Subject: Unmanned helicopter for survey and supply flights

Hello,

We survey volcano slopes, forests and power lines, and we carry supplies to crews where no road goes. Sending people up in a manned helicopter is too dangerous and too dear. We would like you to design an unmanned helicopter for this work.

It must lift 35 kg, hung under the middle of the aircraft from a hook that needs a 20 mm hole. With only its camera aboard it should stay up for an hour and a half, often out of the pilot's sight. We work far from the mains, so it has to be ready again within minutes. It hovers a lot, and waits on the ground with everything running, on days of up to 35 °C. If power fails in the air, the pilot must still be able to bring it down under control.

Our permit ends at 150 kg take-off mass. The aircraft travels in a van whose bay is 4.2 m long, 1.5 m wide and 1.6 m high, and we don't want to take the rotor blades off for that. Two people must be able to roll it out over a car park. Our field equipment is all 12 V.

We expect to take 30 a year. This is a premium working machine: reliability and repair come before price, though we won't pay for tooling that 30 a year can't carry.

You would build it in our own works, a machining and sheet-metal shop with a powder printer and a foundry nearby. There is no room for laminating composites, and no furnace for ageing aluminium after it has been formed.

Please tell us openly where a target is tight.

Kind regards,
Head of flight operations

## Design

**Loads from the brief**

The budget is 84 kg for the aircraft, 35 kg payload and 9 kg fuel: 128 kg, or 1,260 N of lift. I design the landing for 2.5 g and the payload hook for 3 g.

**Design decisions**

1. **Petrol, not batteries.** Hover with only the camera takes about 11.4 kW. Ninety minutes are 17.1 kWh, or 86 kg of battery at 0.2 kWh/kg. A 12 L tank holds 9 kg and is refilled from a can.

2. **One two-blade rotor of 3,115 mm, and a tail rotor.** Four rotors with the same disc area would each be 1.56 m across, so a pair side by side is twice the van's width. Two blades park fore and aft. At 128 kg the ideal power is 1,260 N × 8.2 m/s = 10.3 kW. With a rotor efficiency of 0.65, the tail rotor and gear losses, that becomes about 18.4 kW. A 2.5 m rotor would need about 23 kW.

3. **A water-cooled flat twin, 66 × 57 mm, 390 cc.** I expect 20.6 kW at 6,000 rpm. A single would shake the camera with 0.4 kg × 0.0285 m × (628 rad/s)² = 4.5 kN. Opposed pistons cancel this, except for a rocking couple from their 28 mm offset. There is no airspeed in hover or on the ground, so a 165 mm fan draws air through the radiator.

4. **Slip first, then freewheel.** The mean engine torque is 20,600 / 628 = 33 N m. Three centrifugal shoes bite at about 3,100 rpm and slip at 110 N m, which caps the firing peaks below the freewheel's 138 N m. The freewheel lets the rotor run on when the engine stops. Its 8 × 5 key carries 110 / 0.015 / (1.9 × 16) = 241 MPa at slip.

5. **Two gear stages.** 22:44 spur and 15:52 bevel give 6.93:1, so the rotor turns at 865 rpm. The lay shaft also drives the tail through a second spur pair, so the tail rotor turns with the main rotor even with a dead engine.

6. **Metal blades, as we can't laminate.** Each is an extruded 6063 section, 135 mm in chord, with a lead rod in the nose to bring the centre of mass forward. About 2.0 kg of aluminium and 0.67 kg of lead at 0.92 m pull 20 kN. Root and tip make it 23 kN.
   - The M12 blade bolt in double shear sees 23,000 / (2 × 113) = 102 MPa.
   - The M10 spindle screw, class 12.9, sees about 400 MPa.
   - The eight 6 mm pins bear on 1.3 mm of blade wall at each end, short of their chamfers: 20,900 / (16 × 1.3 × 6) = 167 MPa if the glue carries nothing. Four pins would see 335 MPa. This is the joint I trust least. It needs a pull test at twice the load before flight.

7. **Swashplate on three servos, with a stabiliser bar.** Mixing levers add the bar's tilt to the pilot's input. At 12° a blade's own inertia twists it back with about 0.004 × 90.6² × 0.20 = 7 N m. Through the 68 mm horn and the 64:39 mixers that is about 1.1 N m at each servo for collective, against 4 N m continuous and 8 N m peak. Cyclic and air loads come on top and must still be worked out.

8. **Tail.** A cone of 1 mm aluminium, 166 to 100 mm across, carries a 16 mm tube shaft at 6,000 rpm. A frame halfway leaves spans of 555 and 513 mm inside the boom; the longer one would whirl at about 7,800 rpm. Without it the shaft would whirl near 2,100 rpm. The 17:20 bevel pair turns the 550 mm tail rotor at 5,100 rpm. At the full pitch of 22° the two blades' inertia alone takes about 2 × 1.5 / 0.017 = 176 N at the pitch slider, or 176 × 0.030 = 5.3 N m at the fourth servo. One like the other three would hold only 4 / 0.030 = 133 N. So this one is geared lower, for 6 N m continuous and 12 N m peak, and turns at 200°/s instead of 300.

9. **Frame.** Two 3 mm side plates hold the gear case, so lift passes from mast to case to plates. The engine bolts to the gearbox, which keeps crank and clutch drum in line on two dowels. The 4 mm payload bracket sees 1,030 × 92 / 4 / 181 = 131 MPa at 3 g. The 2 mm floor it hangs from bends between the bracket's screws and the side plates, and must be load-tested.

10. **Landing gear.** Two bows of 25 × 4 mm 6061 tube stand on looped skids. With the mass under the mast, the front bow takes 64%: 1,005 N a leg at 2.5 g, on 265 mm, is 221 of the alloy's 240 MPa. A 2 mm wall would see 346 MPa and bend. Bending the T6 tube cold to 120 mm stretches its outside by 12.5 / 120 = 10%, about all it bears: a trial bend must show it, or the radius must grow. The skids' 45 mm bends need soft tube. Aluminium would have to be aged after bending, so the skids are of 304 stainless steel, 1.8 kg heavier in all.

11. **Wires and hoses.** A 600 W starter-generator and a 9 Ah battery supply 12 V. The battery sits in the nose to balance the tail. The control board hangs in a box under the floor, and each pin-out has its own plug, so no lead fits a harmful socket. Tail leads pass through the boom frame's holes, clear of the shaft. Oil and coolant hoses run round the engine, inside the cowling and between the side plates.

**Making, at 30 a year**

- Crankcase halves, front cover, gear case: sand cast A356, with draft and 2 mm of stock on machined faces.
- Head, swashplate, levers, tail gearbox: milled or turned from 7075, 6061 and steel.
- Spur gears and the main gearbox's two pinion shafts: hobbed, case-hardened, bores and journals ground. Lay shaft: hardened and ground.
- Decks, side plates, brackets: laser cut, most of them bent.
- Cowling, radiator duct, fin, tail blades: sintered PA12. Each cowling side is three sections bonded together.
- Exhaust: titanium tube and sheet, welded.
- Boom: two pressed half cones, welded. Tank: rotation moulded HDPE.
- Bought: bearings, bevel gears, freewheel, servos, pumps, radiator, fan, electronics, cameras.

**Assembly and service**

1. Rivet the frame, clamp on the landing gear and fit the electronics to the floor.
2. Build gearbox and engine, join them, and lower them in as one.
3. Add the exhaust, then the front tail shaft with its rubber coupling.
4. Build the tail aside and fix it with four M6 screws and two dowels.
5. Fit tank, cameras, radiator and duct.
6. Fit servo deck, swashplate, head, links and blades.
7. Fit cowling, battery and wheels; track and balance.

For service, each cowling side comes off with four screws, after the top covers and hood. The top covers come off with the rotor in place.

**Check against the brief**

| Target | Verdict |
|---|---|
| Lift 35 kg | Missed at 35 °C and the 137.5 kg feared below: hover takes about 21.2 kW, the engine gives 20.6 × 288 / 308 = 19.3 kW. At the planned mass and in mild air it takes 18.4 of 20.6 kW, little reserve for a hot or high site. It needs a larger engine, sized for the final mass, with clutch and gears recalculated |
| 20 mm hook hole | Met: cut to 20 mm, on the centre line 50 mm ahead of the mast |
| 90 minutes with camera | To be tested: 11.4 kW × 0.4 kg/kWh burns 9 kg in about 2 hours |
| Ready within minutes | Met: refuelling takes 12 L from a can, and the generator charges the battery in flight |
| Out of sight | Missed: the satellite antenna hangs under an aluminium plate that hides the sky. It must move to the top of the boom; link to be tested |
| 35 °C | Missed: full-load hover at the planned mass brings the coolant to about 122 °C by estimate, and it boils near 129 °C. With the larger engine holding up 137.5 kg it would boil: 35 + 87 × 21.2 / 18.4 = 135 °C. Radiator and fan must grow, and the duct with them. Waiting on the ground isn't shown: coolant heat and generator current at idle must be worked out |
| Descent without power | To be tested, once sink rate and the rotor's energy for the flare are worked out |
| Under 150 kg | To be weighed: 128 kg planned, but 137.5 kg if the pieces come out heavy. The larger engine and radiator add to that, and the bows must be recalculated for the result |
| Van bay | Met: 3.67 × 1.26 m of 4.2 × 1.5 m, and 1.40 of 1.6 m high with the bar on its stop |
| Rolled by two | Met: about 210 N lifts the tail and leaves it on two 200 mm wheels |
| 12 V | Met: engine 11.5 A, fan 17 A and control board 15 A, of the generator's 50 A |
| Reliability and repair | Not shown: the fatigue life of blades, hub and gears must be worked out. Are 350 hours between crankshaft bearings enough? |
| Price and tooling | Not costed: blade die, tank mould, boom punch and casting patterns must be spread over 30 a year |
| Our own works | Missed: the blade section, the tank and the hardening of gears and shafts come from outside. May they be bought in? The steel skids are never aged |

Other weak spots:
- Aluminium and nylon are heavier than laminates. The pieces may add up to 93.5 kg, not 84 kg. Take-off mass is then 137.5 kg, still legal, but hover takes nearly all the power.
- The crankshaft's bearings will need renewing after roughly 350 hours of hover, by estimate.
- The front tail shaft with its coupling must be run up on a bench before flight.

The model that follows doesn't have the larger engine with its clutch and gears yet, nor the larger cooling, nor bows recalculated for their mass, nor the satellite antenna's new place. I hold back its release for these.

design.py (build123d, millimetres) builds the pieces and their assembly, and ends with product, the parts list, where each made piece names the folder of its shop programs. Its other words: bodies: what moves as one, the first standing still; joins: how the copies of a body hold; joints: a tree, each at 0 in the pose drawn; flexible: thin and springy; loops: pins that close a linkage; couples: gears, screws, belts and cables; followers: pushed along until they touch; springs: their two ends; cables: drawn only; order: each copy with the way it comes from, and how far; show: about six seconds of the product at work; carries: the load of its use; yearly: how many are made in a year; spec: the ratings, loads, sizes and flows of such a product; drives: what moves each axis; tools: tool points with their payload; balances: it walks, flies, swims or balances; tolerances: datums, sizes and fits that matter, by piece. Part 1 of 6:

FILE: design.py
"""Unmanned helicopter with a 390 cc flat twin, a two-blade rotor and a stabiliser bar. Airframe axes: x to port, y aft, z up; the origin lies under the mast, level with the skids' soles."""
import functools
import math
from bisect import bisect
from itertools import accumulate

from build123d import *


# ---- Aircraft
ROTOR_R, TAIL_R, LENGTH, HEIGHT = 1557.5, 275, 3665, 1226
DRIVE_Z = 700  # crankshaft, gearbox input, tail shaft and tail rotor
TAIL_Y, TAIL_X = LENGTH - ROTOR_R - TAIL_R - 0.5, -115
NOSE_UP, AZIMUTH, TEETER = 5, 8, 5


# ---- Landing gear
TUBE_D, TUBE_WALL, BOW_WALL = 25, 2, 4
BOW_Y, BOW_Z, BOW_R, SPLAY, TRACK = (-165, 290), 423.5, 120, 14, 355
LOOP_Y, LOOP_H, LOOP_R, SADDLE = (-335, 395), 130, 45, 14
WHEEL_D, WHEEL_W, WHEEL_X, AXLE_D = 200, 55, 250, 15
CLAMP_X, CLAMP_PITCH, CLAMP_H = 79, 20, 16


# ---- Frame
FRAME_X, PLATE_T, SHEET_T, BEND_R = 95, 3, 2, 3
FLOOR_Y, FLOOR_Z, FLOOR_LIP = (-197, 600), 440, 30
NOSE_Y, NOSE_Z, NOSE_LIP, NOSE_T = (-700, -445), 604, 34, 3
SHELF_Y, SHELF_Z, SHELF_LIP = (160, 570), 722, 96
BULKHEAD_Y = (668, 680)
RIVETS = [(y, 458) for y in (-150, 70, 320, 560)] + [(y, 583) for y in (-675, -570, -470)] + [(y, 640) for y in (290, 540)]
STRAP_Y, STRAP_Z = (200, 380), 640
BULKHEAD_SCREWS = [(674, 570), (674, 630)]
COWL_SEAT, COWL_SCREWS = 4.6, [(-560, 642), (-100, 640), (110, 640), (470, 609)]
POD_SCREWS, SWITCH_AT, PAYLOAD_Y = [(600, 500), (650, 500)], (585, 562), -50


# ---- Engine, from the middle of its crankshaft
ENGINE_Y, BORE, STROKE, ROD_L, OFFSET = -252, 66, 57, 95, 14
WEB_Y, PIN_FILLET, BIG_END_D, BIG_END_W, SHANK_W, LAND_D = (6, 22, 38), 0.8, 32.1, 15.6, 13.4, 65.6  # WEB_Y: the centre web's face, then both faces of an outer web
THROW, PIN_D, PIN_FIT, WRIST_D, CROWN_H, SKIRT = STROKE / 2, 25, 0.07, 15, 24, 16
CASE_HALF, CYLINDER_X, HEAD_X, COVER_X, ENGINE_X = 72, 85, 148, 205, 245
CASE_BOLTS = [(0, 94), (76, 52), (76, -100), (0, -155), (-76, -100), (-76, 52)]
CASE_DOWELS = [(76, -54), (-76, -54)]
HEAD_BOLTS = [(y, z) for y in (-36, 36) for z in (-36, 36)]
CAM_Z, CAM_D, CAM_BASE, CAM_FLANK, CAM_NOSE, CAM_REACH, CAM_PHASE, TIMING = -75, 14, 11, 38, 4, 12.5, 60, (25, 50)
PUSHROD_Y, CAM_Y = (-20, 14), (-23, 14)  # from the cylinder's axis; the inner cams stand aside for the other bank's tappets
TAPPET_D, TAPPET_X, TAPPET_ROOM = 20, (11.1, 14.1, 24.1), 39  # TAPPET_X: its face, and the floor and mouth of its socket
VALVE_Y, VALVE_Z, VALVE_TIP, CHAMBER, SPRING_X, PORT_X = 17, -6, 224, 6.3, (190, 216), 172  # with the gasket, the chamber gives 10.1 : 1
SEAT_X, SEAT_D, THROAT, GASKET_T, PUSHROD_D, DRAIN_D = HEAD_X + CHAMBER, 29, 24, 0.5, 8, 9
ROCKER_X, ROCKER_Z, PLUG_AT, DRAIN_AT = 228, (CAM_Z + VALVE_Z) / 2, (-8, 21), (0, -82)
PEDESTAL_Y, ROCKER_BORE, ROCKER_CLIP_Y, ROCKER_CLIP = 12, 8, 22, (7, 14, 0.9)  # DIN 6799 7: groove, outside and thickness
PUMP_PIN_Y, SEAL_WASHER_T = 35.5, 1  # the oil pump's drive pin; copper washers under the screws that pass the sump's wall
BARREL_Y, BARREL_TOP, NIPPLES = 48, 46, [(134, -24), (134, 24)]
CHEST_Y, DOME_Y, DOME_D = -94, -156, 130
PUMP_AT, FILTER_AT, COIL_AT = (-30, -120), (40, -124), (36, 84)
OIL_PLUGS, OIL_OUTLET, OIL_FEED = [(-34, 80), (20, -152)], (0, CAM_Z - 17), (197.5, VALVE_Z)  # filler and drain; pump to filter; filter to head
PLENUM_AT, MUFFLER_Y, MUFFLER_Z, MUFFLER_D, MUFFLER_X, PIPE_D = (17, 140), -13.5, -253, 110, 130, 22
PIPE_IN, HANGER = {1: -275, -1: -230}, [(-36, -176), (36, -176)]
BELL_BOLTS = [(x, z) for x in (-58, 58) for z in (-58, 58)]
BELL_R, BELL_DOWEL_D, BELL_DOWEL_SLIP = 69.2, 5, 5.07  # two dowels hold the clutch drum in line with the crank
CLUTCH_KEY, CLUTCH_KEYWAY, CARRIER_FIT = (77.5, 6.5), (6.06, 12.8), 0.03  # DIN 6885: where the key begins and its seat's floor; the keyway's width and roof
DRUM_BORE, SHOE_Y, CAM_FACE, STOCK = 118, (79, 91.8), 32.3, 2


# ---- Main gearbox
MODULE, SPUR, BEVEL, TAIL_BEVEL = 2, (22, 44), (15, 52), (17, 20)
LAY_Z = DRIVE_Z - MODULE * sum(SPUR) / 2
LAY_D, LAY_BEARING_D, LAY_KEYWAY, CROWN_WEB = 20, 42, (6.06, 12.8), 9  # LAY_KEYWAY: its width, and its roof from the axis
WHEEL_KEY, PINION_KEY = (100.5, 6.5), (-85.5, 7.5)  # where each begins along the shaft, and its seat's floor
BOX_Y, BOX_Z, LID_T, GEAR_Y, COVER_Y = 98, (578, 722), 8, (99, 117), 136
INPUT_D, INPUT_END, INPUT_BORE, OUTPUT_D, OUTPUT_END = 30, 155, (16, 45), 20, 151  # the outer journals of the two pinion shafts; INPUT_BORE: across and deep
JOURNAL_Y, INPUT_BEARING, OUTPUT_BEARING, INPUT_SEAL_D, OUTPUT_SEAL_D = GEAR_Y[1] + 1, (47, 9), (42, 12), 40, 30  # a 6906 and a 6004: across and wide
FREEWHEEL_D, FREEWHEEL_W, FREEWHEEL_Y, FREEWHEEL_FIT, DRUM_HUB_D = 62, 16, 135, 0.04, 76  # CSK 30 P
FREEWHEEL_KEY, FREEWHEEL_KEYWAY = (8, 5), (INPUT_D / 2 - 3.1, INPUT_D / 2 + 2)  # DIN 6885 part 3; FREEWHEEL_KEYWAY: its floor and its roof from the axis
BOX_MOUNTS = [(y, z) for y in (-45, 45) for z in (600, 660)]
COVER_BOLTS = [(x, z) for side in (-1, 1) for x, z in ((side * 44, 594), (side * 46, 676), (side * 34, 711))]
LID_BOLTS = [(x * sx, y * sy) for x, y in ((54, 90), (84, 45)) for sx in (-1, 1) for sy in (-1, 1)]
MAST_D, MAST_Z, TOWER_Z, DECK_T = 30, (662.5, 1104), (700, 880), 4


# ---- Rotor head: blades along y, stabiliser bar along x
SWASH_Z, WASHOUT_Z, HUB_Z, BAR_Z, HUB_FOOT, HUB_BOLT_Z = 972, 1032, 1130, 1192, 1066, 1086
SWASH_R, SWASH_DROP, UPPER_R, UPPER_RISE, BALL_HALF = 52, 4.5, 44, 15, 6
SERVO_AT, SERVO_Z, SERVO_ARM, SERVO_FACE, GUIDE_Y = (90, 210, 330), 838, 26, 18, -64
SERVO_END_HOLES = [(x, z) for x in (-10, 10) for z in (-46, -10)]
SERVO_FACE_HOLES = [(x, y) for x in (-11, 11) for y in (-14, 36)]
MIXER_PIVOT, MIXER_IN, MIXER_OUT, HORN_R, LINK_Y, SEESAW_X, ARM_BALL = 100, 36, 61, 68, 35, 117, (-32, 50)
LONG_LINK, SHORT_LINK, PADDLE_LINK, TAIL_LINK, RUDDER_LINK = 208, 56, 160, 40, 50
GRIP_Y, BLADE_BOLT, ROOT_T, CHORD, SPAR = (41, 200), 178, 24, 135, (-16, -6.5, 20, 6.5)
BLADE_Y, TANG_BOLTS, BAR_D, BAR_X, PADDLE_X = (330, 1510), [(2, y) for y in range(350, 550, 28)], 10, 440, (390, 630)
TOP_SCREWS = [(-90, -42), (90, -42), (-87, 50), (87, 50)]


# ---- Tail
BOOM_Y, BOOM_D, BOOM_T, MID_Y, SHAFT_D, COUPLING_Y = (680, 1790), (166, 100), 1, 1235, 16, 640
BOOM_BOLTS = [(x, z) for x in (-48, 48) for z in (-48, 48)]
BOOM_DOWELS, BOOM_CABLE = [(-68, 0), (68, 0)], (0, 38)
TAIL_BOLTS = [(x, z) for x in (-38, 38) for z in (-16, 16)]
TAIL_LID_BOLTS = [(y, z) for y in (-23, 23) for z in (-23, 23)]
TAIL_DECK_BOLTS, TAIL_DECK_Z = [(0, -33), (0, 25)], -36
TAIL_PITCH, TAIL_HORN, TAIL_BOLT, RING_X, CRANK_ARM = 6, (30, 18), 68, -62, 30
TAIL_SERVO_AT = (RING_X + 2 * SERVO_ARM, CRANK_ARM + RUDDER_LINK)
TAIL_COVER_BOLTS, GNSS_Y = [(27, -30), (27, 26)], (1020, 1290)


# ---- Equipment
TANK_Y, TANK_TOP, TANK_R, TANK_WALL, FILLER_Y = (135, 560), 890, 25, 3, 290
RADIATOR_Y, CAMERA_Y, DUCT_X, DUCT_TOP = -490, -585, 92.5, 845
RADIATOR_Z, RADIATOR_W, RADIATOR_T, RADIATOR_H, HEADER_H = NOSE_Z + 3, 174, 42, 214, 20  # it fills the duct up to the bridge
HEADER_Z = (HEADER_H / 2, RADIATOR_H - HEADER_H / 2)
RADIATOR_STAYS = [(RADIATOR_Y, RADIATOR_Z + HEADER_Z[1])]
FAN_D, FAN_GAP, FAN_HUB_D, FAN_SHAFT_D, FAN_BLADES, FAN_PITCH = 165, 1.5, 68, 8, 9, 28
FAN_WALL, FAN_RING, FAN_WHEEL, FAN_DEPTH, FAN_EAR = 2, (8, 30), (9, 25), 50, 4  # levels behind the radiator
FAN_SCREWS = [(x, z - RADIATOR_H / 2) for x in (-78, 78) for z in HEADER_Z]
CONTROL_Y, CONTROL_SIZE, BOARD_SIZE, BOARD_Z = 455, (160, 230, 66), (120, 150), -52
BOARD_HOLES = [(x, y) for x in (-54, 54) for y in (-69, 69)]
SOCKETS = {name: (side * 44, 56 - 16 * k) for side, names in ((1, ("supply", "stop", "servo 3", "servo 4", "pickup", "engine", "camera", "lamp")),
                                                              (-1, ("servo 1", "servo 2", "radio", "inertial", "GNSS 1", "GNSS 2", "pilot camera"))) for k, name in enumerate(names)}
CONTROL_BOLTS = [(x, y) for x in (-72, 72) for y in (-107, 107)]
IMU_Y, ECU_Y, FUEL_PUMP_Y = 20, -90, 528
BATTERY_Y, BATTERY_Z, BATTERY_SIZE, STRAP_SEAT = -605, NOSE_Z + 3, (150, 87, 105), 12  # in the nose, where it balances tail and fuel
BATTERY_HOLES, POSTS, NOSE_CABLE = [(0, -62), (0, 62)], [(-58, 28), (58, 28)], [(-50, -526), (50, -526)]


# ---- Skin: rows of y, half width, bottom, top, fullness, widest level
SKIN_T, COWL_FLANGE, SEAMS, SILL = 2, 9, (-420, 175), ((-800, 626), (-150, 598), (720, 600))
CABIN = [(-768, 96, 575, 716, 2.6, 672), (-690, 122, 560, 748, 2.6, 676), (-560, 158, 530, 812, 2.6, 685), (-400, 192, 500, 874, 2.7, 695), (-220, 216, 480, 918, 2.8, 705), (0, 222, 480, 938, 2.8, 710),
         (200, 204, 480, 936, 2.8, 710), (400, 166, 480, 920, 2.9, 705), (560, 130, 470, 888, 2.9, 700), (640, 116, 460, 842, 2.9, 695), (692, 110, 450, 800, 2.9, 690)]
CHEEK = [(-700, 70, 640, 715, 2.5, 680), (-620, 168, 590, 758, 2.6, 692), (-500, 238, 555, 805, 2.7, 708), (-360, 284, 530, 842, 2.8, 725), (-220, 296, 520, 862, 2.8, 740), (-70, 282, 535, 872, 2.8, 755),
         (60, 246, 590, 866, 2.7, 770), (170, 170, 680, 845, 2.5, 780)]
CROWN = [(-205, 112, 800, 944, 3, 880), (-130, 146, 800, 964, 3, 880), (0, 158, 800, 970, 3, 880), (130, 142, 800, 966, 2.8, 880), (270, 104, 800, 952, 2.6, 880), (390, 56, 800, 932, 2.4, 880)]
HOOD = [(-474, 97, 700, 849, 5, 790), (-420, 97, 700, 880, 4.5, 800), (-330, 97, 700, 934, 4, 820), (-270, 97, 700, 950, 4, 830), (-206, 97, 700, 950, 4, 830)]
TAIL_COVER = [(1440, 64, 500, 764, (2, 8), 700), (1560, 66, 500, 772, (2.3, 8), 700), (1700, 66, 500, 770, (2.8, 8), 705), (1830, 65, 500, 763, (3.5, 8), 710), (1938, 62, 500, 757, (4, 8), 715)]
TAIL_CAP = [(1938, 62, 662, 757, (4, 2.6), 728), (1965, 59, 670, 755, (4, 2.4), 730), (1992, 52, 684, 751, (4, 2.2), 732)]
FIN = [(752, 1556, 1895, 22), (795, 1616, 1892, 21), (850, 1700, 1912, 17), (910, 1795, 1944, 12), (942, 1852, 1964, 10)]  # level, leading edge, trailing edge, half thickness
LOUVRES = [((-640, 716), (-590, 738), (-210, 786), (-225, 774)), ((-600, 700), (-585, 712), (-330, 744), (-380, 722))]
REAR_VENT, LOW_VENT = ((150, 884), (500, 868), (455, 808)), ((390, 628), (630, 716), (630, 628))

KEYWAY, DOWEL_SLIP, CLINCH = 5.06, 6.07, {4: 5.4, 5: 6.4, 6: 8.7}  # for a 5 key; for the free end of a 6 dowel; holes for clinch nuts
O_RING_DEPTH, BEARING_FIT, BOND, PILOT = 1.55, 0.02, 0.03, 3.1  # BOND: the play for retaining compound; PILOT: for a tapping screw 3.9
EDGE_BREAK = 0.3  # on pieces that are too large for the tumbler
PITCH = {3: 0.5, 4: 0.7, 5: 0.8, 6: 1, 8: 1.25, 10: 1.5, 12: 1.75}
CLEAR = {3: 3.4, 4: 4.5, 5: 5.5, 6: 6.6, 8: 9, 10: 11, 12: 13.5}
WAY = {"x": Vector(1, 0, 0), "y": Vector(0, 1, 0), "z": Vector(0, 0, 1)}
X, Y, Z = WAY.values()
CENTRE, SIDES = [(0, 0)], (1, -1)


# ---- Sketches and features. A sketch across x has the coordinates (y, z), across y (x, z), across z (x, y).
def sin(a):
    return math.sin(math.radians(a))


def cos(a):
    return math.cos(math.radians(a))


def ring_of(count, r, first=0, centre=(0, 0)):
    return [(centre[0] + r * cos(first + 360 * k / count), centre[1] + r * sin(first + 360 * k / count)) for k in range(count)]


def moved(points, du, dv):
    return [(u + du, v + dv) for u, v in points]


def point(axis, level, u, v):
    return Vector({"x": (level, u, v), "y": (u, level, v), "z": (u, v, level)}[axis])


def plane(axis, level):
    return {"x": Plane.YZ.offset(level), "y": Plane.XZ.offset(-level), "z": Plane.XY.offset(level)}[axis]


def outline(*corners):
    """A polygon of (u, v) or (u, v, corner radius)."""
    turns = sum(a[0] * b[1] - a[1] * b[0] for a, b in zip(corners, corners[1:] + corners[:1]))
    with BuildSketch() as sketch:
        Polygon(*[c[:2] for c in corners[::1 if turns > 0 else -1]], align=None)
        for c in corners:
            if len(c) > 2:
                fillet(sketch.vertices().sort_by_distance((c[0], c[1], 0))[0], c[2])
    return sketch.sketch


def both_sides(*corners):
    """An outline that is symmetric about u = 0, from its right half."""
    return outline(*corners, *[(-c[0], *c[1:]) for c in corners[::-1] if c[0]])


def box(u0, v0, u1, v1, r=0):
    return outline(*[(u, v, r) if r else (u, v) for u, v in ((u0, v0), (u1, v0), (u1, v1), (u0, v1))])


def discs(d, centres=CENTRE):
    with BuildSketch() as sketch, Locations(*centres):
        Circle(d / 2)
    return sketch.sketch


def hexagon(across_flats):
    return outline(*ring_of(6, across_flats / 2 / cos(30)))


def lever(*eyes):
    """Round eyes (u, v, diameter), each joined to the next by tangents."""
    with BuildSketch() as sketch:
        for (u0, v0, d0), (u1, v1, d1) in zip(eyes, eyes[1:]):
            way, lean = math.degrees(math.atan2(v1 - v0, u1 - u0)), math.degrees(math.acos((d0 - d1) / 2 / math.hypot(u1 - u0, v1 - v0)))
            rim = [(u + d / 2 * cos(way + a), v + d / 2 * sin(way + a)) for u, v, d, angles in ((u0, v0, d0, (lean, 180, -lean)), (u1, v1, d1, (-lean, 0, lean))) for a in angles]
            with BuildLine():
                ThreePointArc(*rim[:3])
                Line(*rim[2:4])
                ThreePointArc(*rim[3:])
                Line(rim[5], rim[0])
            make_face()
    return sketch.sketch


def blended(sketch, r):
    """The sketch with all its sharp corners rounded."""
    face = sketch.faces()[0]
    ends = [(edge @ t, edge % t) for edge in face.edges() for t in (0, 1)]
    sharp = [v for v in face.vertices() for a, b in [[way for p, way in ends if (p - Vector(v)).length < 1e-4][:2]] if abs(a.dot(b)) < 0.995]
    return face.fillet_2d(r, sharp)


def pad(sketch, axis, start, end, mode=Mode.ADD, draft=0):
    placed = plane(axis, start) * sketch
    if draft:
        face = placed.faces()[0]
        way = WAY[axis] * (end - start)
        add(Solid.extrude_taper(face if face.normal_at().dot(way) > 0 else -face, way, draft), mode=mode)
    else:
        extrude(placed, abs(end - start), dir=WAY[axis] * math.copysign(1, end - start), mode=mode)


def cut(sketch, axis, start, end, draft=0):
    pad(sketch, axis, start, end, Mode.SUBTRACT, draft)


def trim(sketch, axis, start, end):
    pad(sketch, axis, start, end, Mode.INTERSECT)


def spin(section, axis="z", centres=CENTRE, mode=Mode.ADD):
    """Revolves a section of (radius, level) about the axis through each centre."""
    across = Y if axis == "x" else X
    tools = [Solid.revolve(Face(Wire.make_polygon([o + across * r + WAY[axis] * h for r, h in section])), 360, Axis(o, WAY[axis])) for o in (point(axis, 0, *c) for c in centres)]
    add(tools, mode=mode)


def turn(outside, inside=(), axis="z", centre=(0, 0), lead=0.5, sharp=()):
    """A turned body from steps (diameter, from, to[, diameter there]) in rising order; each outer corner gets a lead-in chamfer, but not at the levels in sharp."""
    walk = lambda steps: [p for s in steps for p in ((s[0] / 2, s[1]), (s[-1 if len(s) > 3 else 0] / 2, s[2]))]
    rim = walk(outside) + walk(inside or [(0, outside[0][1], outside[-1][2])])[::-1]
    rim = [Vector(*p) for p, q in zip(rim, rim[1:] + rim[:1]) if math.dist(p, q) > 1e-6]
    section = []
    for a, b, c in zip(rim[-1:] + rim[:-1], rim, rim[1:] + rim[:1]):
        size = min(lead, 0.3 * (a - b).length, 0.3 * (c - b).length)
        square = (b - a).normalized().cross((c - b).normalized()).Z > 0.99 and b.X > 0 and size > 0.15 and b.Y not in sharp
        section += [b + (a - b).normalized() * size, b + (c - b).normalized() * size] if square else [b]
    spin([(p.X, p.Y) for p in section], axis, [centre])


def drill(axis, centres, d, start, end, tip=False):
    """Holes from start to end; with tip they end in the drill's point."""
    spin([(0, start), (d / 2, start), (d / 2, end), (0, end + math.copysign(0.3 * d, end - start) * tip)], axis, centres, Mode.SUBTRACT)


def tap(axis, centres, d, start, end):
    """Blind threads from start to end, drilled two pitches deeper."""
    way, core = math.copysign(1, end - start), (d - PITCH[d]) / 2
    floor = end + way * 2 * PITCH[d]
    spin([(0, start), (d / 2, start), (d / 2, end), (core, end), (core, floor), (0, floor + way * 0.6 * core)], axis, centres, Mode.SUBTRACT)


def key_seat(width, start, end, floor):
    """A keyseat on top of a shaft that lies along y."""
    cut(lever((0, start + width / 2, width), (0, end - width / 2, width)), "z", floor, floor + 20)


def rod_between(a, b, d):
    a, b = Vector(a), Vector(b)
    return Solid.make_cylinder(d / 2, (b - a).length, Plane(a, z_dir=b - a))


def bent_tube(corners, radius, d, wall):
    with BuildPart() as part:
        with BuildLine() as path:
            FilletPolyline(*corners, radius=radius)
        with BuildSketch(Plane(Vector(corners[0]), z_dir=Vector(corners[1]) - Vector(corners[0]))):
            Circle(d / 2)
            Circle(d / 2 - wall, mode=Mode.SUBTRACT)
        sweep(path=path.wire())
    return part.part


def bent_section(corners, t=SHEET_T, r=BEND_R):
    """The section of a sheet whose middle runs through the corners."""
    line = [Vector(*c) for c in corners]
    ways = [(b - a).normalized() for a, b in zip(line, line[1:])]
    faces = []
    for side in SIDES:
        for p, u, v in zip(line, ways[:1] + ways, ways + ways[-1:]):
            q, bend = p + Z.cross(u + v) * (side * t / 2 / (1 + u.dot(v))), u.cross(v).Z * side
            faces.append((q.X, q.Y, r if bend > 0 else r + t) if abs(bend) > 1e-6 else (q.X, q.Y))
    return outline(*faces[:len(line)], *faces[len(line):][::-1])


def flank(module, teeth, shift, backlash, steps):
    """Points (radius, half angle in degrees) along an involute flank of 20 degrees, from root to tip."""
    r = module * teeth / 2
    base, root, tip = r * cos(20), r - module * (1.25 - shift), r + module * (1 + shift)
    roll = lambda at: math.degrees(math.sqrt(max(at / base, 1) ** 2 - 1) - math.acos(min(base / at, 1)))
    half = math.degrees((module * (math.pi / 2 + 2 * shift * sin(20) / cos(20)) - backlash) / (2 * r)) + roll(r)
    first = max(base, root)
    return [(at, half - roll(at)) for at in [root] * (root < base) + [first + (tip - first) * k / steps for k in range(steps + 1)]]


def gear_teeth(teeth):
    """A spur gear's outline with a tooth on +u."""
    side = flank(MODULE, teeth, 0, 0.16, 4)
    at = lambda r, a: (r * cos(a), r * sin(a))
    (root, wide), (tip, narrow), step = side[0], side[-1], 360 / teeth
    edges = []
    for a in (k * step for k in range(teeth)):
        edges += [Edge.make_spline([Vector(*at(r, a + s * h)) for r, h in side]) for s in SIDES]
        edges += [Edge.make_three_point_arc(at(tip, a - narrow), at(tip, a), at(tip, a + narrow)), Edge.make_three_point_arc(at(root, a + wide), at(root, a + step / 2), at(root, a + step - wide))]
    return Face(Wire.combine(edges)[0])


# ---- Smooth bodies
def section(x, half, z0, z1, n, mid):
    """The outline across X at x; n: 2 an ellipse, 3 full, 6 nearly square, (above, below) the widest level mid."""
    edges = []
    for high, power in zip((z1 - mid, z0 - mid), n):
        turns = [k * math.pi / 400 for k in range(401)]
        fine = [Vector(x, half * math.copysign(abs(math.cos(t)) ** (2 / power), math.cos(t)), mid + high * (abs(math.sin(t)) ** (2 / power) if 0 < k < 400 else 0)) for k, t in enumerate(turns)]
        run = [0, *accumulate((b - a).length for a, b in zip(fine, fine[1:]))]
        spots = [(bisect(run, s := run[-1] * k / 12) - 1, s) for k in range(1, 12)]
        points = [fine[0], *(fine[i] + (fine[i + 1] - fine[i]) * ((s - run[i]) / (run[i + 1] - run[i])) for i, s in spots), fine[-1]]
        edges.append(Edge.make_spline(points, [Vector(0, 0, way * high).normalized() * (run[-1] / 12) for way in SIDES], parameters=list(range(13)), scale=False))
    return Wire(edges)


def even(rows, count=16):
    """Rows at even steps, on curves that pass through the given ones and never overshoot them."""
    steps = [math.hypot(b[0] - a[0], max(abs(v - u) for u, v in zip(a[1:4], b[1:4]))) for a, b in zip(rows, rows[1:])]
    rates = [[(v - u) / h for u, v in zip(a, b)] for a, b, h in zip(rows, rows[1:], steps)]
    slopes = [rates[0], *([2 * p * q / (p + q) if p * q > 0 else 0 for p, q in zip(a, b)] for a, b in zip(rates, rates[1:])), rates[-1]]
    out = []
    for i in range(count):
        s, k = i * sum(steps) / (count - 1), 0
        while k < len(steps) - 1 and s > steps[k]:
            s, k = s - steps[k], k + 1
        t, h = s / steps[k], steps[k]
        out.append([(1 + 2 * t) * (1 - t) ** 2 * a + t * (1 - t) ** 2 * h * p + t * t * (3 - 2 * t) * b + t * t * (t - 1) * h * q for a, b, p, q in zip(rows[k], rows[k + 1], slopes[k], slopes[k + 1])])
    return out


def body(rows, wall=0.0, ends=(0, 0)):
    """A smooth solid along y through the rows; with wall, the room inside it. ends: how far each end face moves in."""
    rows = even([(*r[:4], *(r[4] if isinstance(r[4], tuple) else (r[4], r[4])), r[5]) for r in rows])
    near = [(rows[max(k - 1, 0)], rows[min(k + 1, len(rows) - 1)]) for k in range(len(rows))]
    inset = [[wall * math.hypot(1, (b[i] - a[i]) / (b[0] - a[0])) for i in (1, 2, 3)] for a, b in near]
    rows[0][0], rows[-1][0] = rows[0][0] + ends[0], rows[-1][0] - ends[1]
    return Solid.make_loft([Rot(0, 0, 90) * section(r[0], r[1] - w, r[2] + low, r[3] - high, r[4:6], r[6]) for r, (w, low, high) in zip(rows, inset)])


def half_thickness(thick, s):
    """NACA four-digit, with a trailing edge 1 thick; s: the share of the chord."""
    return 5 * thick * (0.2969 * math.sqrt(s) - 0.126 * s - 0.3516 * s ** 2 + 0.2843 * s ** 3 - 0.1036 * s ** 4) + 0.5 * s


def aerofoil_points(chord, thick, count=14):
    """A symmetric section from the trailing edge round to it again, the nose toward +u, a quarter chord ahead of the origin."""
    upper = [(chord * (0.25 - s), half_thickness(thick, s)) for s in ((1 - cos(90 * k / count)) for k in range(count + 1))]
    return upper[:0:-1] + [(u, -v) for u, v in upper]


def aerofoil(chord, thick, lead=0):
    rim = [Vector(u + lead, v) for u, v in aerofoil_points(chord, thick)]
    return Face(Wire([Edge.make_spline(rim, parameters=list(range(len(rim)))), Edge.make_line(rim[-1], rim[0])]))


# ---- Standard parts
def cap_screw(d, length):  # ISO 4762
    head, key = {3: (5.5, 2.5), 4: (7, 3), 5: (8.5, 4), 6: (10, 5), 8: (13, 6), 10: (16, 8), 12: (18, 10)}[d]
    with BuildPart() as part:
        spin([(0, -length), (0.4 * d, -length), (d / 2, 0.1 * d - length), (d / 2, 0), (head / 2, 0), (head / 2, 0.9 * d), (head / 2 - 0.1 * d, d), (0, d)])
        cut(hexagon(key), "z", 0.45 * d, d)
    return part.part


def button_screw(d, length):  # ISO 7380
    head, key = {3: (5.7, 2), 4: (7.6, 2.5), 5: (9.5, 3), 6: (10.5, 4), 8: (14, 5)}[d]
    with BuildPart() as part:
        spin([(0, -length), (0.4 * d, -length), (d / 2, 0.1 * d - length), (d / 2, 0), (head / 2, 0), (head / 2, 0.08 * d), (0.43 * head, 0.28 * d), (0.65 * key, 0.55 * d), (0, 0.55 * d)])
        cut(hexagon(key), "z", 0.15 * d, d)
    return part.part


def tapping_screw(length):  # pan head, 3.9
    with BuildPart() as part:
        spin([(0, -length), (0.4, -length), (1.95, 3.1 - length), (1.95, 0), (3.7, 0), (3.7, 1.8), (2.4, 3.2), (0, 3.2)])
        cut(box(-1.8, -0.4, 1.8, 0.4) + box(-0.4, -1.8, 0.4, 1.8), "z", 1.5, 3.2)
    return part.part


def stud(length):  # M4
    with BuildPart() as part:
        turn([(4, -length, 0)], lead=0.3)
    return part.part


def shoulder_screw(d, length, thread, reach):  # ISO 7379; the origin lies on the shoulder's seat
    with BuildPart() as part:
        turn([(thread, -reach, 0), (d - 0.04, 0, length), (d + 4, length, length + 4)], lead=0.2)
        cut(hexagon(thread - 1), "z", length + 1.5, length + 4)
    return part.part


def lock_nut(d):  # ISO 7040
    flats, high, top = {6: (10, 5.2, 7), 8: (13, 6.8, 9.2), 10: (16, 8.4, 11.4), 12: (18, 10.8, 14.4)}[d]
    with BuildPart() as part:
        pad(hexagon(flats), "z", 0, high)
        spin([(0, high), (0.47 * flats, high), (0.4 * flats, top), (0, top)])
        drill("z", CENTRE, d, 0, top)
    return part.part


def thin_nut(d):  # ISO 4035
    with BuildPart() as part:
        pad(hexagon(d + 3) - discs(d), "z", 0, d / 2)
    return part.part


def o_ring(bore, cord):
    with BuildPart() as part:
        Torus((bore + cord) / 2, cord / 2)
    return part.part


def o_ring_groove(axis, centres, bore, face, way):
    """A face groove that squeezes a cord of 2 by 22%."""
    cut(discs(bore + 5.2, centres) - discs(bore - 0.2, centres), axis, face, face + way * O_RING_DEPTH)


def sleeve(bore, outside, length, lead=0.0):
    """A plain ring, washer or pin from z = 0 up."""
    with BuildPart() as part:
        turn([(outside, 0, length)], [(bore, 0, length)], lead=lead)
    return part.part


def inner_ring(bore, outside, width):
    return sleeve(bore, bore + 0.32 * (outside - bore), width)


def outer_ring(bore, outside, width):
    gap, land = bore + 0.32 * (outside - bore) + 0.1, outside - 0.3 * (outside - bore)
    with BuildPart() as part:
        turn([(outside, 0, width)], [(land, 0, 0.3), (gap, 0.3, width - 0.3), (land, width - 0.3, width)], lead=0)
    return part.part


def rivet(grip):
    with BuildPart() as part:
        spin([(0, 3), (2.8, 2.2), (4.4, 0), (2.5, 0), (2.5, -grip), (4.4, -grip), (2.8, -grip - 2.2), (0, -grip - 3)])
    return part.part


def clinch_nut(d):
    outside, high = {4: (7.9, 2), 5: (8.7, 2), 6: (11, 4)}[d]
    with BuildPart() as part:
        turn([(CLINCH[d], -0.9, 0), (outside, 0, high)], [(d, -0.9, high)], lead=0)
    return part.part


def insert():  # heat-set, M5 x 10
    with BuildPart() as part:
        turn([(6, -10, 0)], [(5, -10, 0)], lead=0)
    return part.part


def parallel_key(width, height, length):  # DIN 6885 A, along y
    with BuildPart() as part:
        pad(lever((0, width / 2, width), (0, length - width / 2, width)), "z", 0, height)
    return part.part


def square_key(width, length, height=None):  # DIN 6885 B, along y
    with BuildPart() as part:
        pad(box(-width / 2, 0, width / 2, length), "z", 0, height or width)
    return part.part


def rod_end():
    """Its ball is a piece of its own, on the lever that it is screwed to."""
    with BuildPart() as part:
        pad(discs(14), "y", -2.5, 2.5)
        spin([(0, 5), (2.4, 5), (3.75, 9), (3.75, 18), (0, 18)])
        Sphere(4.78, mode=Mode.SUBTRACT)
        drill("z", CENTRE, 4, 18, 8)
    return part.part


def rod_end_ball():
    with BuildPart() as part:
        Sphere(4.75)
        pad(discs(5.6), "z", -BALL_HALF, BALL_HALF)
        drill("z", CENTRE, 4.1, -BALL_HALF, BALL_HALF)
    return part.part


def bevel_gear(module, teeth, mate, face, shift, bore, hub, back, front, keyway=None, pin=None, nose=None, phase=0, web=None):
    """A straight bevel gear about z with its cone's apex at the origin and a tooth phase degrees from +x; its bore runs from front to back, where the hub may step down to nose.
    keyway: its width and depth; web: how thick a conical back is at the hub."""
    cone = math.degrees(math.atan2(teeth, mate))
    r, high = module * teeth / 2, module * mate / 2
    small, virtual = 1 - face / math.hypot(r, high), r / cos(cone)
    on_back = lambda up: (r + up * cos(cone), high - up * sin(cone))
    side = flank(module, teeth / cos(cone), shift, 0.1 * module, 4)
    side = [(side[0][0] - 0.5, side[0][1]), *side]
    tooth = [Vector(on_back(at * cos(h) - virtual)[0], s * at * sin(h), on_back(at * cos(h) - virtual)[1]) for s in SIDES for at, h in side[::s]]
    root, heel = on_back(-module * (1.25 - shift)), on_back(-module * (2.6 - shift))
    toe = [(root[0] * small, root[1] * small), (max(root[0] * small - 6, bore / 2 + 1.2), front)]
    with BuildPart() as part:
        spin([*toe[::-1], root, *[heel] * (heel[0] > hub / 2), (hub / 2, front + web if web else heel[1]), *([(hub / 2, back - 2), (nose / 2, back - 2)] if nose else []), ((nose or hub) / 2, back), (bore / 2, back), (bore / 2, front)])
        one = Solid.make_loft([Wire.make_polygon([p * f for p in tooth]) for f in (small + 0.004, 0.996)], ruled=True)
        add([Rot(0, 0, phase + 360 * k / teeth) * one for k in range(teeth)])
        if keyway:
            cut(box(0, -keyway[0] / 2, bore / 2 + keyway[1], keyway[0] / 2), "z", 0, back)
        if pin:
            drill("x", [(0, pin)], 3, -hub, hub)
    return part.part


def sensor(d, reach):
    """A screw-in sensor or plug: thread below z = 0, hexagon and connector above."""
    with BuildPart() as part:
        pad(discs(d), "z", -reach, 0)
        pad(hexagon(d + 4), "z", 0, 6)
        turn([(d, 6, 16)])
    return part.part


def unit(size, holes, d, depth=8, r=4):
    """The case of a bought unit, standing on z = 0, with tapped holes underneath and a socket on top."""
    with BuildPart() as part:
        pad(box(-size[0] / 2, -size[1] / 2, size[0] / 2, size[1] / 2, r), "z", 0, size[2])
        pad(box(-12, -7, 12, 7, 2), "z", size[2], size[2] + 8)
        drill("z", holes, d, 0, depth)
    return part.part


@functools.cache
def cabin(wall=0.0):
    return body(CABIN, wall, (wall, wall))


def chin(wall):
    """What lies ahead of the nose, which slopes like the duct."""
    return outline((-692 + wall, 560), (-796 + wall, 790), (-850, 790), (-850, 560))


@functools.cache
def cowl_side():
    """The port half of the cowling, with its openings."""
    with BuildPart() as part:
        add(cabin())
        add(body(CHEEK))
        trim(outline(*SILL, (720, 1000), (-800, 1000)) - chin(0), "x", 0.2, 400)
        skin = part.part
        add(cabin(SKIN_T) - extrude(plane("x", -200) * chin(SKIN_T + 0.3), 400, dir=X, mode=Mode.PRIVATE), mode=Mode.SUBTRACT)
        add(body(CHEEK, SKIN_T, (SKIN_T, SKIN_T)), mode=Mode.SUBTRACT)
        ribs = box(SEAMS[1] - 9, SILL[2][1], SEAMS[1] + 9, 1000) + box(COWL_SCREWS[2][0] - 22, SILL[2][1], SEAMS[1], COWL_SCREWS[2][1] + 12)
        add(extrude(plane("x", 0.2) * ribs, 400, dir=X, mode=Mode.PRIVATE) & (cabin(1) - cabin(COWL_FLANGE)))  # bonding flange, tied to the nearest pillar
        for y, z in COWL_SCREWS:  # pillars that reach the frame
            add(rod_between((FRAME_X + PLATE_T, y, z), (400, y, z), 17) & skin)
        drill("x", COWL_SCREWS, 12, FRAME_X + PLATE_T + COWL_SEAT, 400)
        drill("x", COWL_SCREWS, CLEAR[5], FRAME_X, 400)
        cut(outline((-686, 590), (-805, DUCT_TOP), (-805, 1000), (-470, 1000), (-470, 590)), "x", 0, DUCT_X + 1)  # radiator duct
        cut(box(-88, -480, 88, -195), "z", 760, 1000)  # under the hood
        cut(box(-118, -130, 118, 112, 40) + box(-88, -210, 88, 0), "z", 880, 1000)  # mast and controls
        drill("z", [(0, FILLER_Y)], 72, 880, 1000)
        cut(discs(BOOM_D[0] + 6, [(0, DRIVE_Z)]) + box(-FRAME_X - 5, 590, FRAME_X + 5, 625), "y", 686, 700)
        for slot in LOUVRES:
            cut(outline(*[(*c, 2) for c in slot]), "x", 125, 400)
        add(extrude(plane("x", 125) * box(SEAMS[0] - 14, 700, SEAMS[0] + 14, 782), 275, dir=X, mode=Mode.PRIVATE) & (body(CHEEK, 1, (1, 1)) - body(CHEEK, 6, (6, 6))))  # joint strap behind the louvres
        slats = [outline((y, 800), (y + 14, 800), (y - 86, 900), (y - 100, 900)) for y in range(310, 560, 52)]
        cut(outline(*[(*c, 5) for c in REAR_VENT]) - slats, "x", 60, 400)
        cut(outline(*[(*c, 6) for c in LOW_VENT]), "x", 60, 400)
    return part.part


def cowl_section(start, end, side):
    with BuildPart() as part:
        add(cowl_side())
        trim(box(0, start, 400, end), "z", 500, 1000)
        if side < 0:
            mirror(about=Plane.YZ, mode=Mode.REPLACE)
    return part.part


def make_nose_cowl(side=1):
    return cowl_section(-800, SEAMS[0], side)


def make_engine_cowl(side=1):
    return cowl_section(*SEAMS, side)


def make_rear_cowl(side=1):
    return cowl_section(SEAMS[1], 720, side)


def make_top_cover(side=1):
    """One half; it comes off with the rotor in place."""
    seat = TOWER_Z[1] + DECK_T
    with BuildPart() as part:
        add(outside := body(CROWN))
        add(body(CROWN, SKIN_T, (SKIN_T, SKIN_T)), mode=Mode.SUBTRACT)
        add(cabin(-0.5), mode=Mode.SUBTRACT)
        for x, y in TOP_SCREWS:  # pillars on the servo deck
            add(rod_between((x, y, seat), (x, y, 1000), 15) & outside)
        drill("z", TOP_SCREWS, 10.5, seat + 4, 1000)
        drill("z", TOP_SCREWS, CLEAR[5], seat, 1000)
        drill("z", CENTRE, 180, 900, 1000)
        drill("z", [(0, FILLER_Y)], 66, 900, 1000)
        trim(box(0.2, -300, 200, 500), "z", 800, 1000)
        if side < 0:
            mirror(about=Plane.YZ, mode=Mode.REPLACE)
    return part.part


HOOD_SCREWS = [(x, DUCT_TOP - 13) for x in (-40, 40)]
HOOD_PLAN = [(85.5, -480), (88.5, -450), (91.5, -390), (100, -250), (100, -200)]


def make_hood():
    front = HOOD[0][0]
    with BuildPart() as part:
        add(body(HOOD))
        add(body(HOOD, SKIN_T, (-1, -1)), mode=Mode.SUBTRACT)
        add(cabin(-0.5) - extrude(plane("z", DUCT_TOP - 5) * box(-70, front - 5, 70, -200), 100, mode=Mode.PRIVATE), mode=Mode.SUBTRACT)  # its sides lie on the cowling; over the opening it keeps its wall
        trim(both_sides(*HOOD_PLAN), "z", 760, 1000)  # blunt side edges
        pad(box(-DUCT_X + 16, DUCT_TOP - 22, DUCT_X - 16, DUCT_TOP - 4), "y", front, front + 3)  # lip on the duct's bridge
        pad(outline((front, DUCT_TOP - 5), (front + 3, DUCT_TOP - 5), (front + 3, DUCT_TOP + 4.5), (front, DUCT_TOP + 3)), "x", -50, 50)
        pad(discs(10, HOOD_SCREWS), "y", front, front + 16)
        drill("y", HOOD_SCREWS, PILOT, front, front + 16)
        for y in range(-440, -320, 24):  # outlet for the radiator's air
            cut(box(-62, y, 62, y + 14, 5), "z", DUCT_TOP, 1000)
    return part.part


DUCT_SCREWS = [(x, y) for x in (-76, 76) for y in (-665, -530)]


def make_radiator_duct():
    rear, w, d, strap = HOOD[0][0], BATTERY_SIZE[0] / 2, BATTERY_SIZE[1] / 2, moved(BATTERY_HOLES, 0, BATTERY_Y)
    with BuildPart() as part:
        pad(outline((-690, NOSE_Z), (-796, DUCT_TOP - 14, 12), (-836, DUCT_TOP - 14), (-836, DUCT_TOP), (rear, DUCT_TOP), (rear, NOSE_Z)), "x", -DUCT_X, DUCT_X)
        trim(both_sides((DUCT_X, -836, 22), (DUCT_X, rear)), "z", NOSE_Z, DUCT_TOP)
        cut(outline((-688, NOSE_Z + 3), (-799, DUCT_TOP + 1), (rear - 34, DUCT_TOP + 1), (rear - 34, DUCT_TOP - 3), (rear - 2, DUCT_TOP - 3), (rear - 2, DUCT_TOP - 22), (rear + 1, DUCT_TOP - 22), (rear + 1, NOSE_Z - 1), (rear - 42, NOSE_Z - 1), (rear - 42, NOSE_Z + 3)),
            "x", -DUCT_X + 2.5, DUCT_X - 2.5)
        pad(Pos(0, BATTERY_Y) * (box(-w - 4, -d - 4, w + 4, d + 4, 8) - box(-w - 1, -d - 1, w + 1, d + 1, 4)), "z", BATTERY_Z, BATTERY_Z + 8)  # the battery's cradle
        pad(discs(16, strap), "z", NOSE_Z, BATTERY_Z + STRAP_SEAT)
        drill("z", strap, 6, BATTERY_Z + STRAP_SEAT, BATTERY_Z + 1)
        pad(discs(11, DUCT_SCREWS), "z", NOSE_Z, NOSE_Z + 16)
        drill("z", DUCT_SCREWS, PILOT, NOSE_Z, NOSE_Z + 16)
        drill("z", CAMERA_HOLES + SENSOR_HOLES, 11, NOSE_Z, BATTERY_Z + 0.5)  # over the heads of screws in the deck
        cut(Sketch() + [box(x - 15, y - 15, x + 15, rear, 12) for x, y in NOSE_CABLE], "z", NOSE_Z, BATTERY_Z)
        drill("y", HOOD_SCREWS, CLEAR[4], rear - 2, rear)
        drill("x", COWL_SCREWS[:1], 8, -DUCT_X, DUCT_X)  # room for the tips of the cowling's screws
        drill("x", RADIATOR_STAYS, CLEAR[5], -DUCT_X, DUCT_X)  # under the cowling
    return part.part


@functools.cache
def tail_skin(wall=0.0):
    return body(TAIL_COVER, wall, (-1, -1) if wall else (0, 0))


def make_tail_cover():
    sill, seat = DRIVE_Z + TAIL_DECK_Z + 2, DRIVE_Z + 32
    screws = moved(TAIL_COVER_BOLTS, 0, TAIL_Y)
    with BuildPart() as part:
        add(tail_skin())
        add(tail_skin(SKIN_T), mode=Mode.SUBTRACT)
        trim(outline((1440, 712), (1560, sill), (1940, sill), (1940, 800), (1440, 800)), "x", -80, 80)
        for x, y in screws:  # pillars on the gearbox
            add(rod_between((x, y, seat), (x, y, 800), 13) & tail_skin())
        drill("z", screws, 8.5, seat + 4, 800)
        drill("z", screws, CLEAR[4], seat, 800)
        cut(box(TAIL_Y - 42, 600, TAIL_Y + 42, DRIVE_Z + 42, 26), "x", -80, -45)  # pitch slider
        cut(outline((1800, 660), (1815, 728, 8), (1880, 728, 8), (1905, 660)), "x", 45, 80)  # servo plug and antenna lead
    return part.part


def make_tail_cap():
    with BuildPart() as part:
        add(outside := body(TAIL_CAP))
        add(body(TAIL_CAP, SKIN_T, (SKIN_T * 2, SKIN_T)), mode=Mode.SUBTRACT)
        cut(box(-40, 686, 40, 742, 15), "y", TAIL_CAP[0][0], TAIL_CAP[0][0] + 5)
    return part.part


def fin_section(z, lead, trail, half, wall=0.0):
    """A sharp nose and a blunt back."""
    lead, trail, half = lead + 8 * wall, trail - 2.2 * wall, half - wall
    side = [(0.1, 0), (0.55, 0.25), (0.88, 0.5), (1, 0.75), (0.85, 1)]
    flanks = [Edge.make_spline([Vector(s * half * w, lead + (trail - 5 - lead) * t, z) for w, t in side], parameters=list(range(5))) for s in SIDES]
    ends = [Edge.make_three_point_arc(flanks[0] @ t, (0, y, z), flanks[1] @ t) for t, y in ((0, lead - 0.07 * half), (1, trail))]
    return Wire([flanks[0], ends[1], flanks[1], ends[0]])


def make_fin():
    with BuildPart() as part:
        add(Solid.make_loft([fin_section(*row) for row in FIN]))
        add(Solid.make_loft([fin_section(row[0] - 3, *row[1:], 1.8) for row in FIN]), mode=Mode.SUBTRACT)
        add(body(TAIL_COVER, -0.1), mode=Mode.SUBTRACT)
    return part.part


def boom_d(y):
    return BOOM_D[0] + (BOOM_D[1] - BOOM_D[0]) * (y - BOOM_Y[0]) / (BOOM_Y[1] - BOOM_Y[0])


def make_antenna_tray():
    top = DRIVE_Z + 92
    with BuildPart() as part:
        pad(box(-42, GNSS_Y[0] - 95, 42, GNSS_Y[1] + 85, 30), "z", top - 4, top)
        for y in (GNSS_Y[0] - 62, sum(GNSS_Y) / 2, GNSS_Y[1] + 58):  # saddles
            pad(box(-34, DRIVE_Z + 45, 34, top - 4), "y", y - 7, y + 7)
        for x in (-39, 34):  # guard rails
            rail = outline((GNSS_Y[0] - 70, top), (GNSS_Y[0] - 45, top + 36, 14), (GNSS_Y[1] + 40, top + 36, 14), (GNSS_Y[1] + 62, top))
            pad(rail - [box(y, top + 6, y + 84, top + 26, 6) for y in range(GNSS_Y[0] - 36, GNSS_Y[1], 120)], "x", x, x + 5)
        spin([(0, BOOM_Y[0]), (BOOM_D[0] / 2 + 0.1, BOOM_Y[0]), (BOOM_D[1] / 2 + 0.1, BOOM_Y[1]), (0, BOOM_Y[1])], "y", [(0, DRIVE_Z)], Mode.SUBTRACT)
        drill("z", [(x, y) for x in (-20, 20) for y in GNSS_Y], CLEAR[4], top - 4, top)
        drill("z", [(0, y) for y in GNSS_Y], 12, top - 4, top)
    return part.part


def gnss_antenna():
    with BuildPart() as part:
        turn([(64, 0, 16), (64, 16, 26, 52), (52, 26, 31, 28)])
        drill("z", [(-20, 0), (20, 0)], 4, 0, 8)
    return part.part


ANTENNA_AT, ACCESS_D = (78, 8, -66), 10  # ACCESS_D: the way for an M5 screw and its driver


def make_tail_guard():
    """About the tail rotor's axis."""
    top, rear = TAIL_DECK_Z - DECK_T, TAIL_DECK_BOLTS[1][1]
    with BuildPart() as part:
        pad(box(-42, top - 42, 34, top, 4) - discs(26, [(-6, top - 20)]), "x", -10, 10)
        pad(box(-4, ANTENNA_AT[2] - 14, 20, ANTENNA_AT[2] + 14, 4), "x", 10, ANTENNA_AT[0] - 10)
        cut(discs(20, [(36, ANTENNA_AT[2])]), "y", -4, 20)
        loft([plane("z", z) * box(-w, y - c, w, y + c, w - 1) for z, y, w, c in ((top - 40, -2, 10, 18), (-220, 60, 9, 15))])
        pad(box(-11.5, 41, 11.5, 79, 9), "z", -226, -216)
        pad(bent_section([(60, -220), (98, -298), (136, -292)], 12, 10), "x", -9, 9)
        drill("z", TAIL_DECK_BOLTS, CLEAR[5], top, top - 8)
        drill("z", TAIL_DECK_BOLTS, ACCESS_D, top - 8, top - 180)
        for way, levels in ((1, (-96, -114)), (-1, (-165, -185))):  # blunt mouths where the rear screw's way crosses the strut
            cut(lever(*[(0, z, ACCESS_D) for z in levels]), "y", rear, rear + way * 20)
        drill("x", [(ANTENNA_AT[1], ANTENNA_AT[2] + z) for z in (-7, 7)], PILOT, ANTENNA_AT[0] - 10, ANTENNA_AT[0] - 26)
    return part.part


def whip_antenna():
    upper, lower = Vector(-8, 62, 545), Vector(-4, -450, -262)
    with BuildPart() as part:
        pad(box(-10, -14, 10, 14, 4), "z", -22, 20)
        turn([(16, 20, 95)])
        for start, tip in ((Vector(0, 0, 90), upper), (Vector(0, -6, -14), lower)):
            way = (tip - start).normalized()
            add([rod_between(start, tip, 6), rod_between(tip - way * 30, tip + way, 17)])
        drill("x", [(0, -7), (0, 7)], CLEAR[4], -10, 10)
    return part.part

LAMP_SCREWS = [(-60, 578), (60, 578)]


def make_lamp_housing():
    back = BULKHEAD_Y[1]
    rim = lambda w, top, low: both_sides((w, top, 6), (w - 22, low + 14, 8), (0, low, 20))
    with BuildPart() as part:
        loft([plane("y", back) * rim(92, 594, 478), plane("y", back + 105) * rim(78, 578, 492)])
        loft([plane("y", back + 3) * rim(89, 591, 481), plane("y", back + 102) * rim(75, 575, 495)], mode=Mode.SUBTRACT)
        cut(rim(62, 562, 506), "y", back + 100, back + 105)
        cut(rim(54, 560, 506), "y", back, back + 3)
        drill("y", LAMP_SCREWS, CLEAR[5], back, back + 3)
        drill("y", LAMP_SCREWS, ACCESS_D, back + 3, back + 105)
        for x, z in LAMP_SCREWS:  # the screws' ways open into slots in the roof
            cut(lever((x, back + 62, ACCESS_D), (x, back + 110, ACCESS_D)), "z", z, z + 20)
    return part.part


def status_lamp():
    rim = lambda grow: both_sides((62 + grow, 562 + grow, 6), (40 + grow, 520 - grow, 8), (0, 506 - grow, 20))
    with BuildPart() as part:
        pad(rim(-0.1), "y", BULKHEAD_Y[1] + 85, BULKHEAD_Y[1] + 105)
        pad(rim(3), "y", BULKHEAD_Y[1] + 105, BULKHEAD_Y[1] + 111)
    return part.part


# ---- Landing gear. A skid lies in the plane of its two legs: u aft, v up the leg, from the middle of the rail
RAIL_Z, CARRIER_UP = TUBE_D / 2, (50, 80)


def leg_point(y, up, side=1):
    return Vector(side * (TRACK - up * sin(SPLAY)), y, RAIL_Z + up * cos(SPLAY))


def bow_corners():
    knee = (BOW_Z - RAIL_Z) / cos(SPLAY)
    return [leg_point(0, up, side) for side, ups in ((-1, (SADDLE + 3, knee)), (1, (knee, SADDLE + 3))) for up in ups]


def make_bow():
    with BuildPart() as part:
        add(bent_tube(bow_corners(), BOW_R, TUBE_D, BOW_WALL))
        for side in SIDES:
            add(rod_between(leg_point(-20, LOOP_H, side), leg_point(20, LOOP_H, side), CLEAR[6]), mode=Mode.SUBTRACT)
    return part.part


def skid_corners():
    return [(BOW_Y[0] - SADDLE - 3, LOOP_H, 0), (LOOP_Y[0], LOOP_H, 0), (LOOP_Y[0], 0, 0), (LOOP_Y[1], 0, 0), (LOOP_Y[1], LOOP_H, 0), (BOW_Y[1] + SADDLE + 3, LOOP_H, 0)]


def make_skid():
    with BuildPart() as part:
        add(bent_tube(skid_corners(), LOOP_R, TUBE_D, TUBE_WALL))
        drill("y", [(y, 0) for y in BOW_Y], CLEAR[6], 0, 20)
        drill("y", [(y, 0) for y in BOW_Y], 11, -20, 0)  # the screws' heads lie inside, clear of the ground
        drill("x", [(up, 0) for up in CARRIER_UP], CLEAR[6], LOOP_Y[0] - 20, LOOP_Y[0] + 20)
    return part.part


def make_saddle_plug(wall):
    """Bonded in a tube's end; its saddle sits on the tube that crosses it at the origin."""
    with BuildPart() as part:
        turn([(TUBE_D, 6, SADDLE + 3), (TUBE_D - 2 * wall - 0.1, SADDLE + 3, 36)], [(6, 6, 36)])
        cut(discs(TUBE_D + 0.1), "x", -20, 20)
    return part.part


def make_bow_clamp():
    with BuildPart() as part:
        pad(box(-CLAMP_PITCH - 8, 0.5, CLAMP_PITCH + 8, CLAMP_H + 0.5) - discs(TUBE_D), "x", -11, 11)
        drill("z", [(0, s * CLAMP_PITCH) for s in SIDES], CLEAR[6], 0, CLAMP_H + 0.5)
    return part.part


DOWN = Vector(0, sin(NOSE_UP), -cos(NOSE_UP))
HEEL = leg_point(LOOP_Y[1] - LOOP_R, LOOP_R).dot(DOWN) + LOOP_R * math.hypot(DOWN.Y, DOWN.Z * cos(SPLAY)) + TUBE_D / 2
WHEEL_Y = LOOP_Y[0] - TUBE_D / 2 - 12
WHEEL_Z = (HEEL - WHEEL_D / 2 - WHEEL_Y * DOWN.Y) / DOWN.Z
HANGER_X = WHEEL_X + WHEEL_W / 2 + 6  # the carrier's inner face


def make_wheel_carrier():
    """Screwed to the front of the loop; it reaches inboard to the axle."""
    low, high = [leg_point(0, up) for up in CARRIER_UP]
    with BuildPart() as part:
        pad(outline((HANGER_X, WHEEL_Z - 13, 3), (HANGER_X + 30, WHEEL_Z - 13, 10), (low.X + 16, low.Z - 16, 10), (high.X + 9, high.Z + 12, 8), (high.X - 12, high.Z + 8, 8), (HANGER_X, WHEEL_Z + 14, 3)), "y", -12, 12)
        drill("y", [(p.X, p.Z) for p in (low, high)], 6, -12, 12)
        tap("x", [(0, WHEEL_Z)], 12, HANGER_X, HANGER_X + 20)
    return part.part


def make_axle():
    with BuildPart() as part:
        turn([(12, -18, -3), (9.5, -3, 0), (AXLE_D - 0.06, 0, WHEEL_W + 13), (25, WHEEL_W + 13, WHEEL_W + 21)])
        cut(box(9.5, -15, 15, 15) + box(-15, -15, -9.5, 15), "z", WHEEL_W + 15, WHEEL_W + 21)
    return part.part


def wheel():
    half, r = WHEEL_W / 2, WHEEL_D / 2
    with BuildPart() as part:
        revolve(Plane.XZ * outline((AXLE_D / 2, -half - 6), (18, -half - 6), (20, -8, 3), (48, -8, 3), (52, -half + 5), (62, -half, 8), (r, -half, 22), (r, half, 22), (62, half, 8), (52, half - 5), (48, 8, 3), (20, 8, 3), (18, half + 6), (AXLE_D / 2, half + 6)), Axis.Z)
        drill("z", ring_of(5, 34), 16, -half, half)
    return part.part


# ---- Frame
def make_side_plate():
    rim = outline((-700, 562, 10), (-450, 562, 30), (-400, 516, 30), (-215, 516, 12), (-200, FLOOR_Z, 8), (600, FLOOR_Z, 20), (BULKHEAD_Y[1], 480, 20), (BULKHEAD_Y[1], 655, 5), (150, 655, 20), (70, 678, 20), (-70, 678, 20),
                  (-125, 655, 15), (-160, 596, 15), (-510, 596, 10), (-540, 656, 10), (-580, 656, 10), (-610, 602, 10), (-700, 602, 10))
    with BuildPart() as part:
        pad(rim, "z", 0, PLATE_T)
        for window in (((-165, 480), (-20, 480), (-125, 580)), ((20, 480), (-85, 575), (120, 575)), ((65, 480), (270, 480), (165, 610)), ((310, 480), (215, 612), (405, 612)), ((350, 480), (540, 480), (460, 580))):
            cut(outline(*[(*c, 10) for c in window]), "z", 0, PLATE_T)
        cut(lever((-370, 556, 36), (-230, 556, 36)), "z", 0, PLATE_T)
        for holes, d in ((BOX_MOUNTS, CLEAR[8]), (RIVETS[:7], 5.1), (RIVETS[7:] + [(y, STRAP_Z) for y in STRAP_Y], CLEAR[5]), (BULKHEAD_SCREWS, CLEAR[6]), (COWL_SCREWS + POD_SCREWS, CLINCH[5]), ([SWITCH_AT], 16.3), ([(0, SIGHT_Z)], 18)):
            drill("z", holes, d, 0, PLATE_T)
    return part.part


def channel(level, lip, span, t=SHEET_T):
    """A tray between the side plates: its web's outer face at level, its lips running lip up (or down, if negative)."""
    web, x = level + math.copysign(t / 2, lip), FRAME_X - t / 2
    pad(bent_section([(-x, level + lip), (-x, web), (x, web), (x, level + lip)], t), "y", *span)


CLAMP_HOLES = [(x, y + k) for y in BOW_Y for x in (CLAMP_X, -CLAMP_X) for k in (-CLAMP_PITCH, CLAMP_PITCH)]
UNIT_HOLES = [(x, y) for x in (-40, 40) for y in (-25, 25)]
IMU_HOLES = ring_of(4, 42, 45, (0, IMU_Y))
PAYLOAD_HOLES = [(x, PAYLOAD_Y + y) for x in (-70, 70) for y in (-25, 25)]
FUEL_OUTLET = (42, 500)
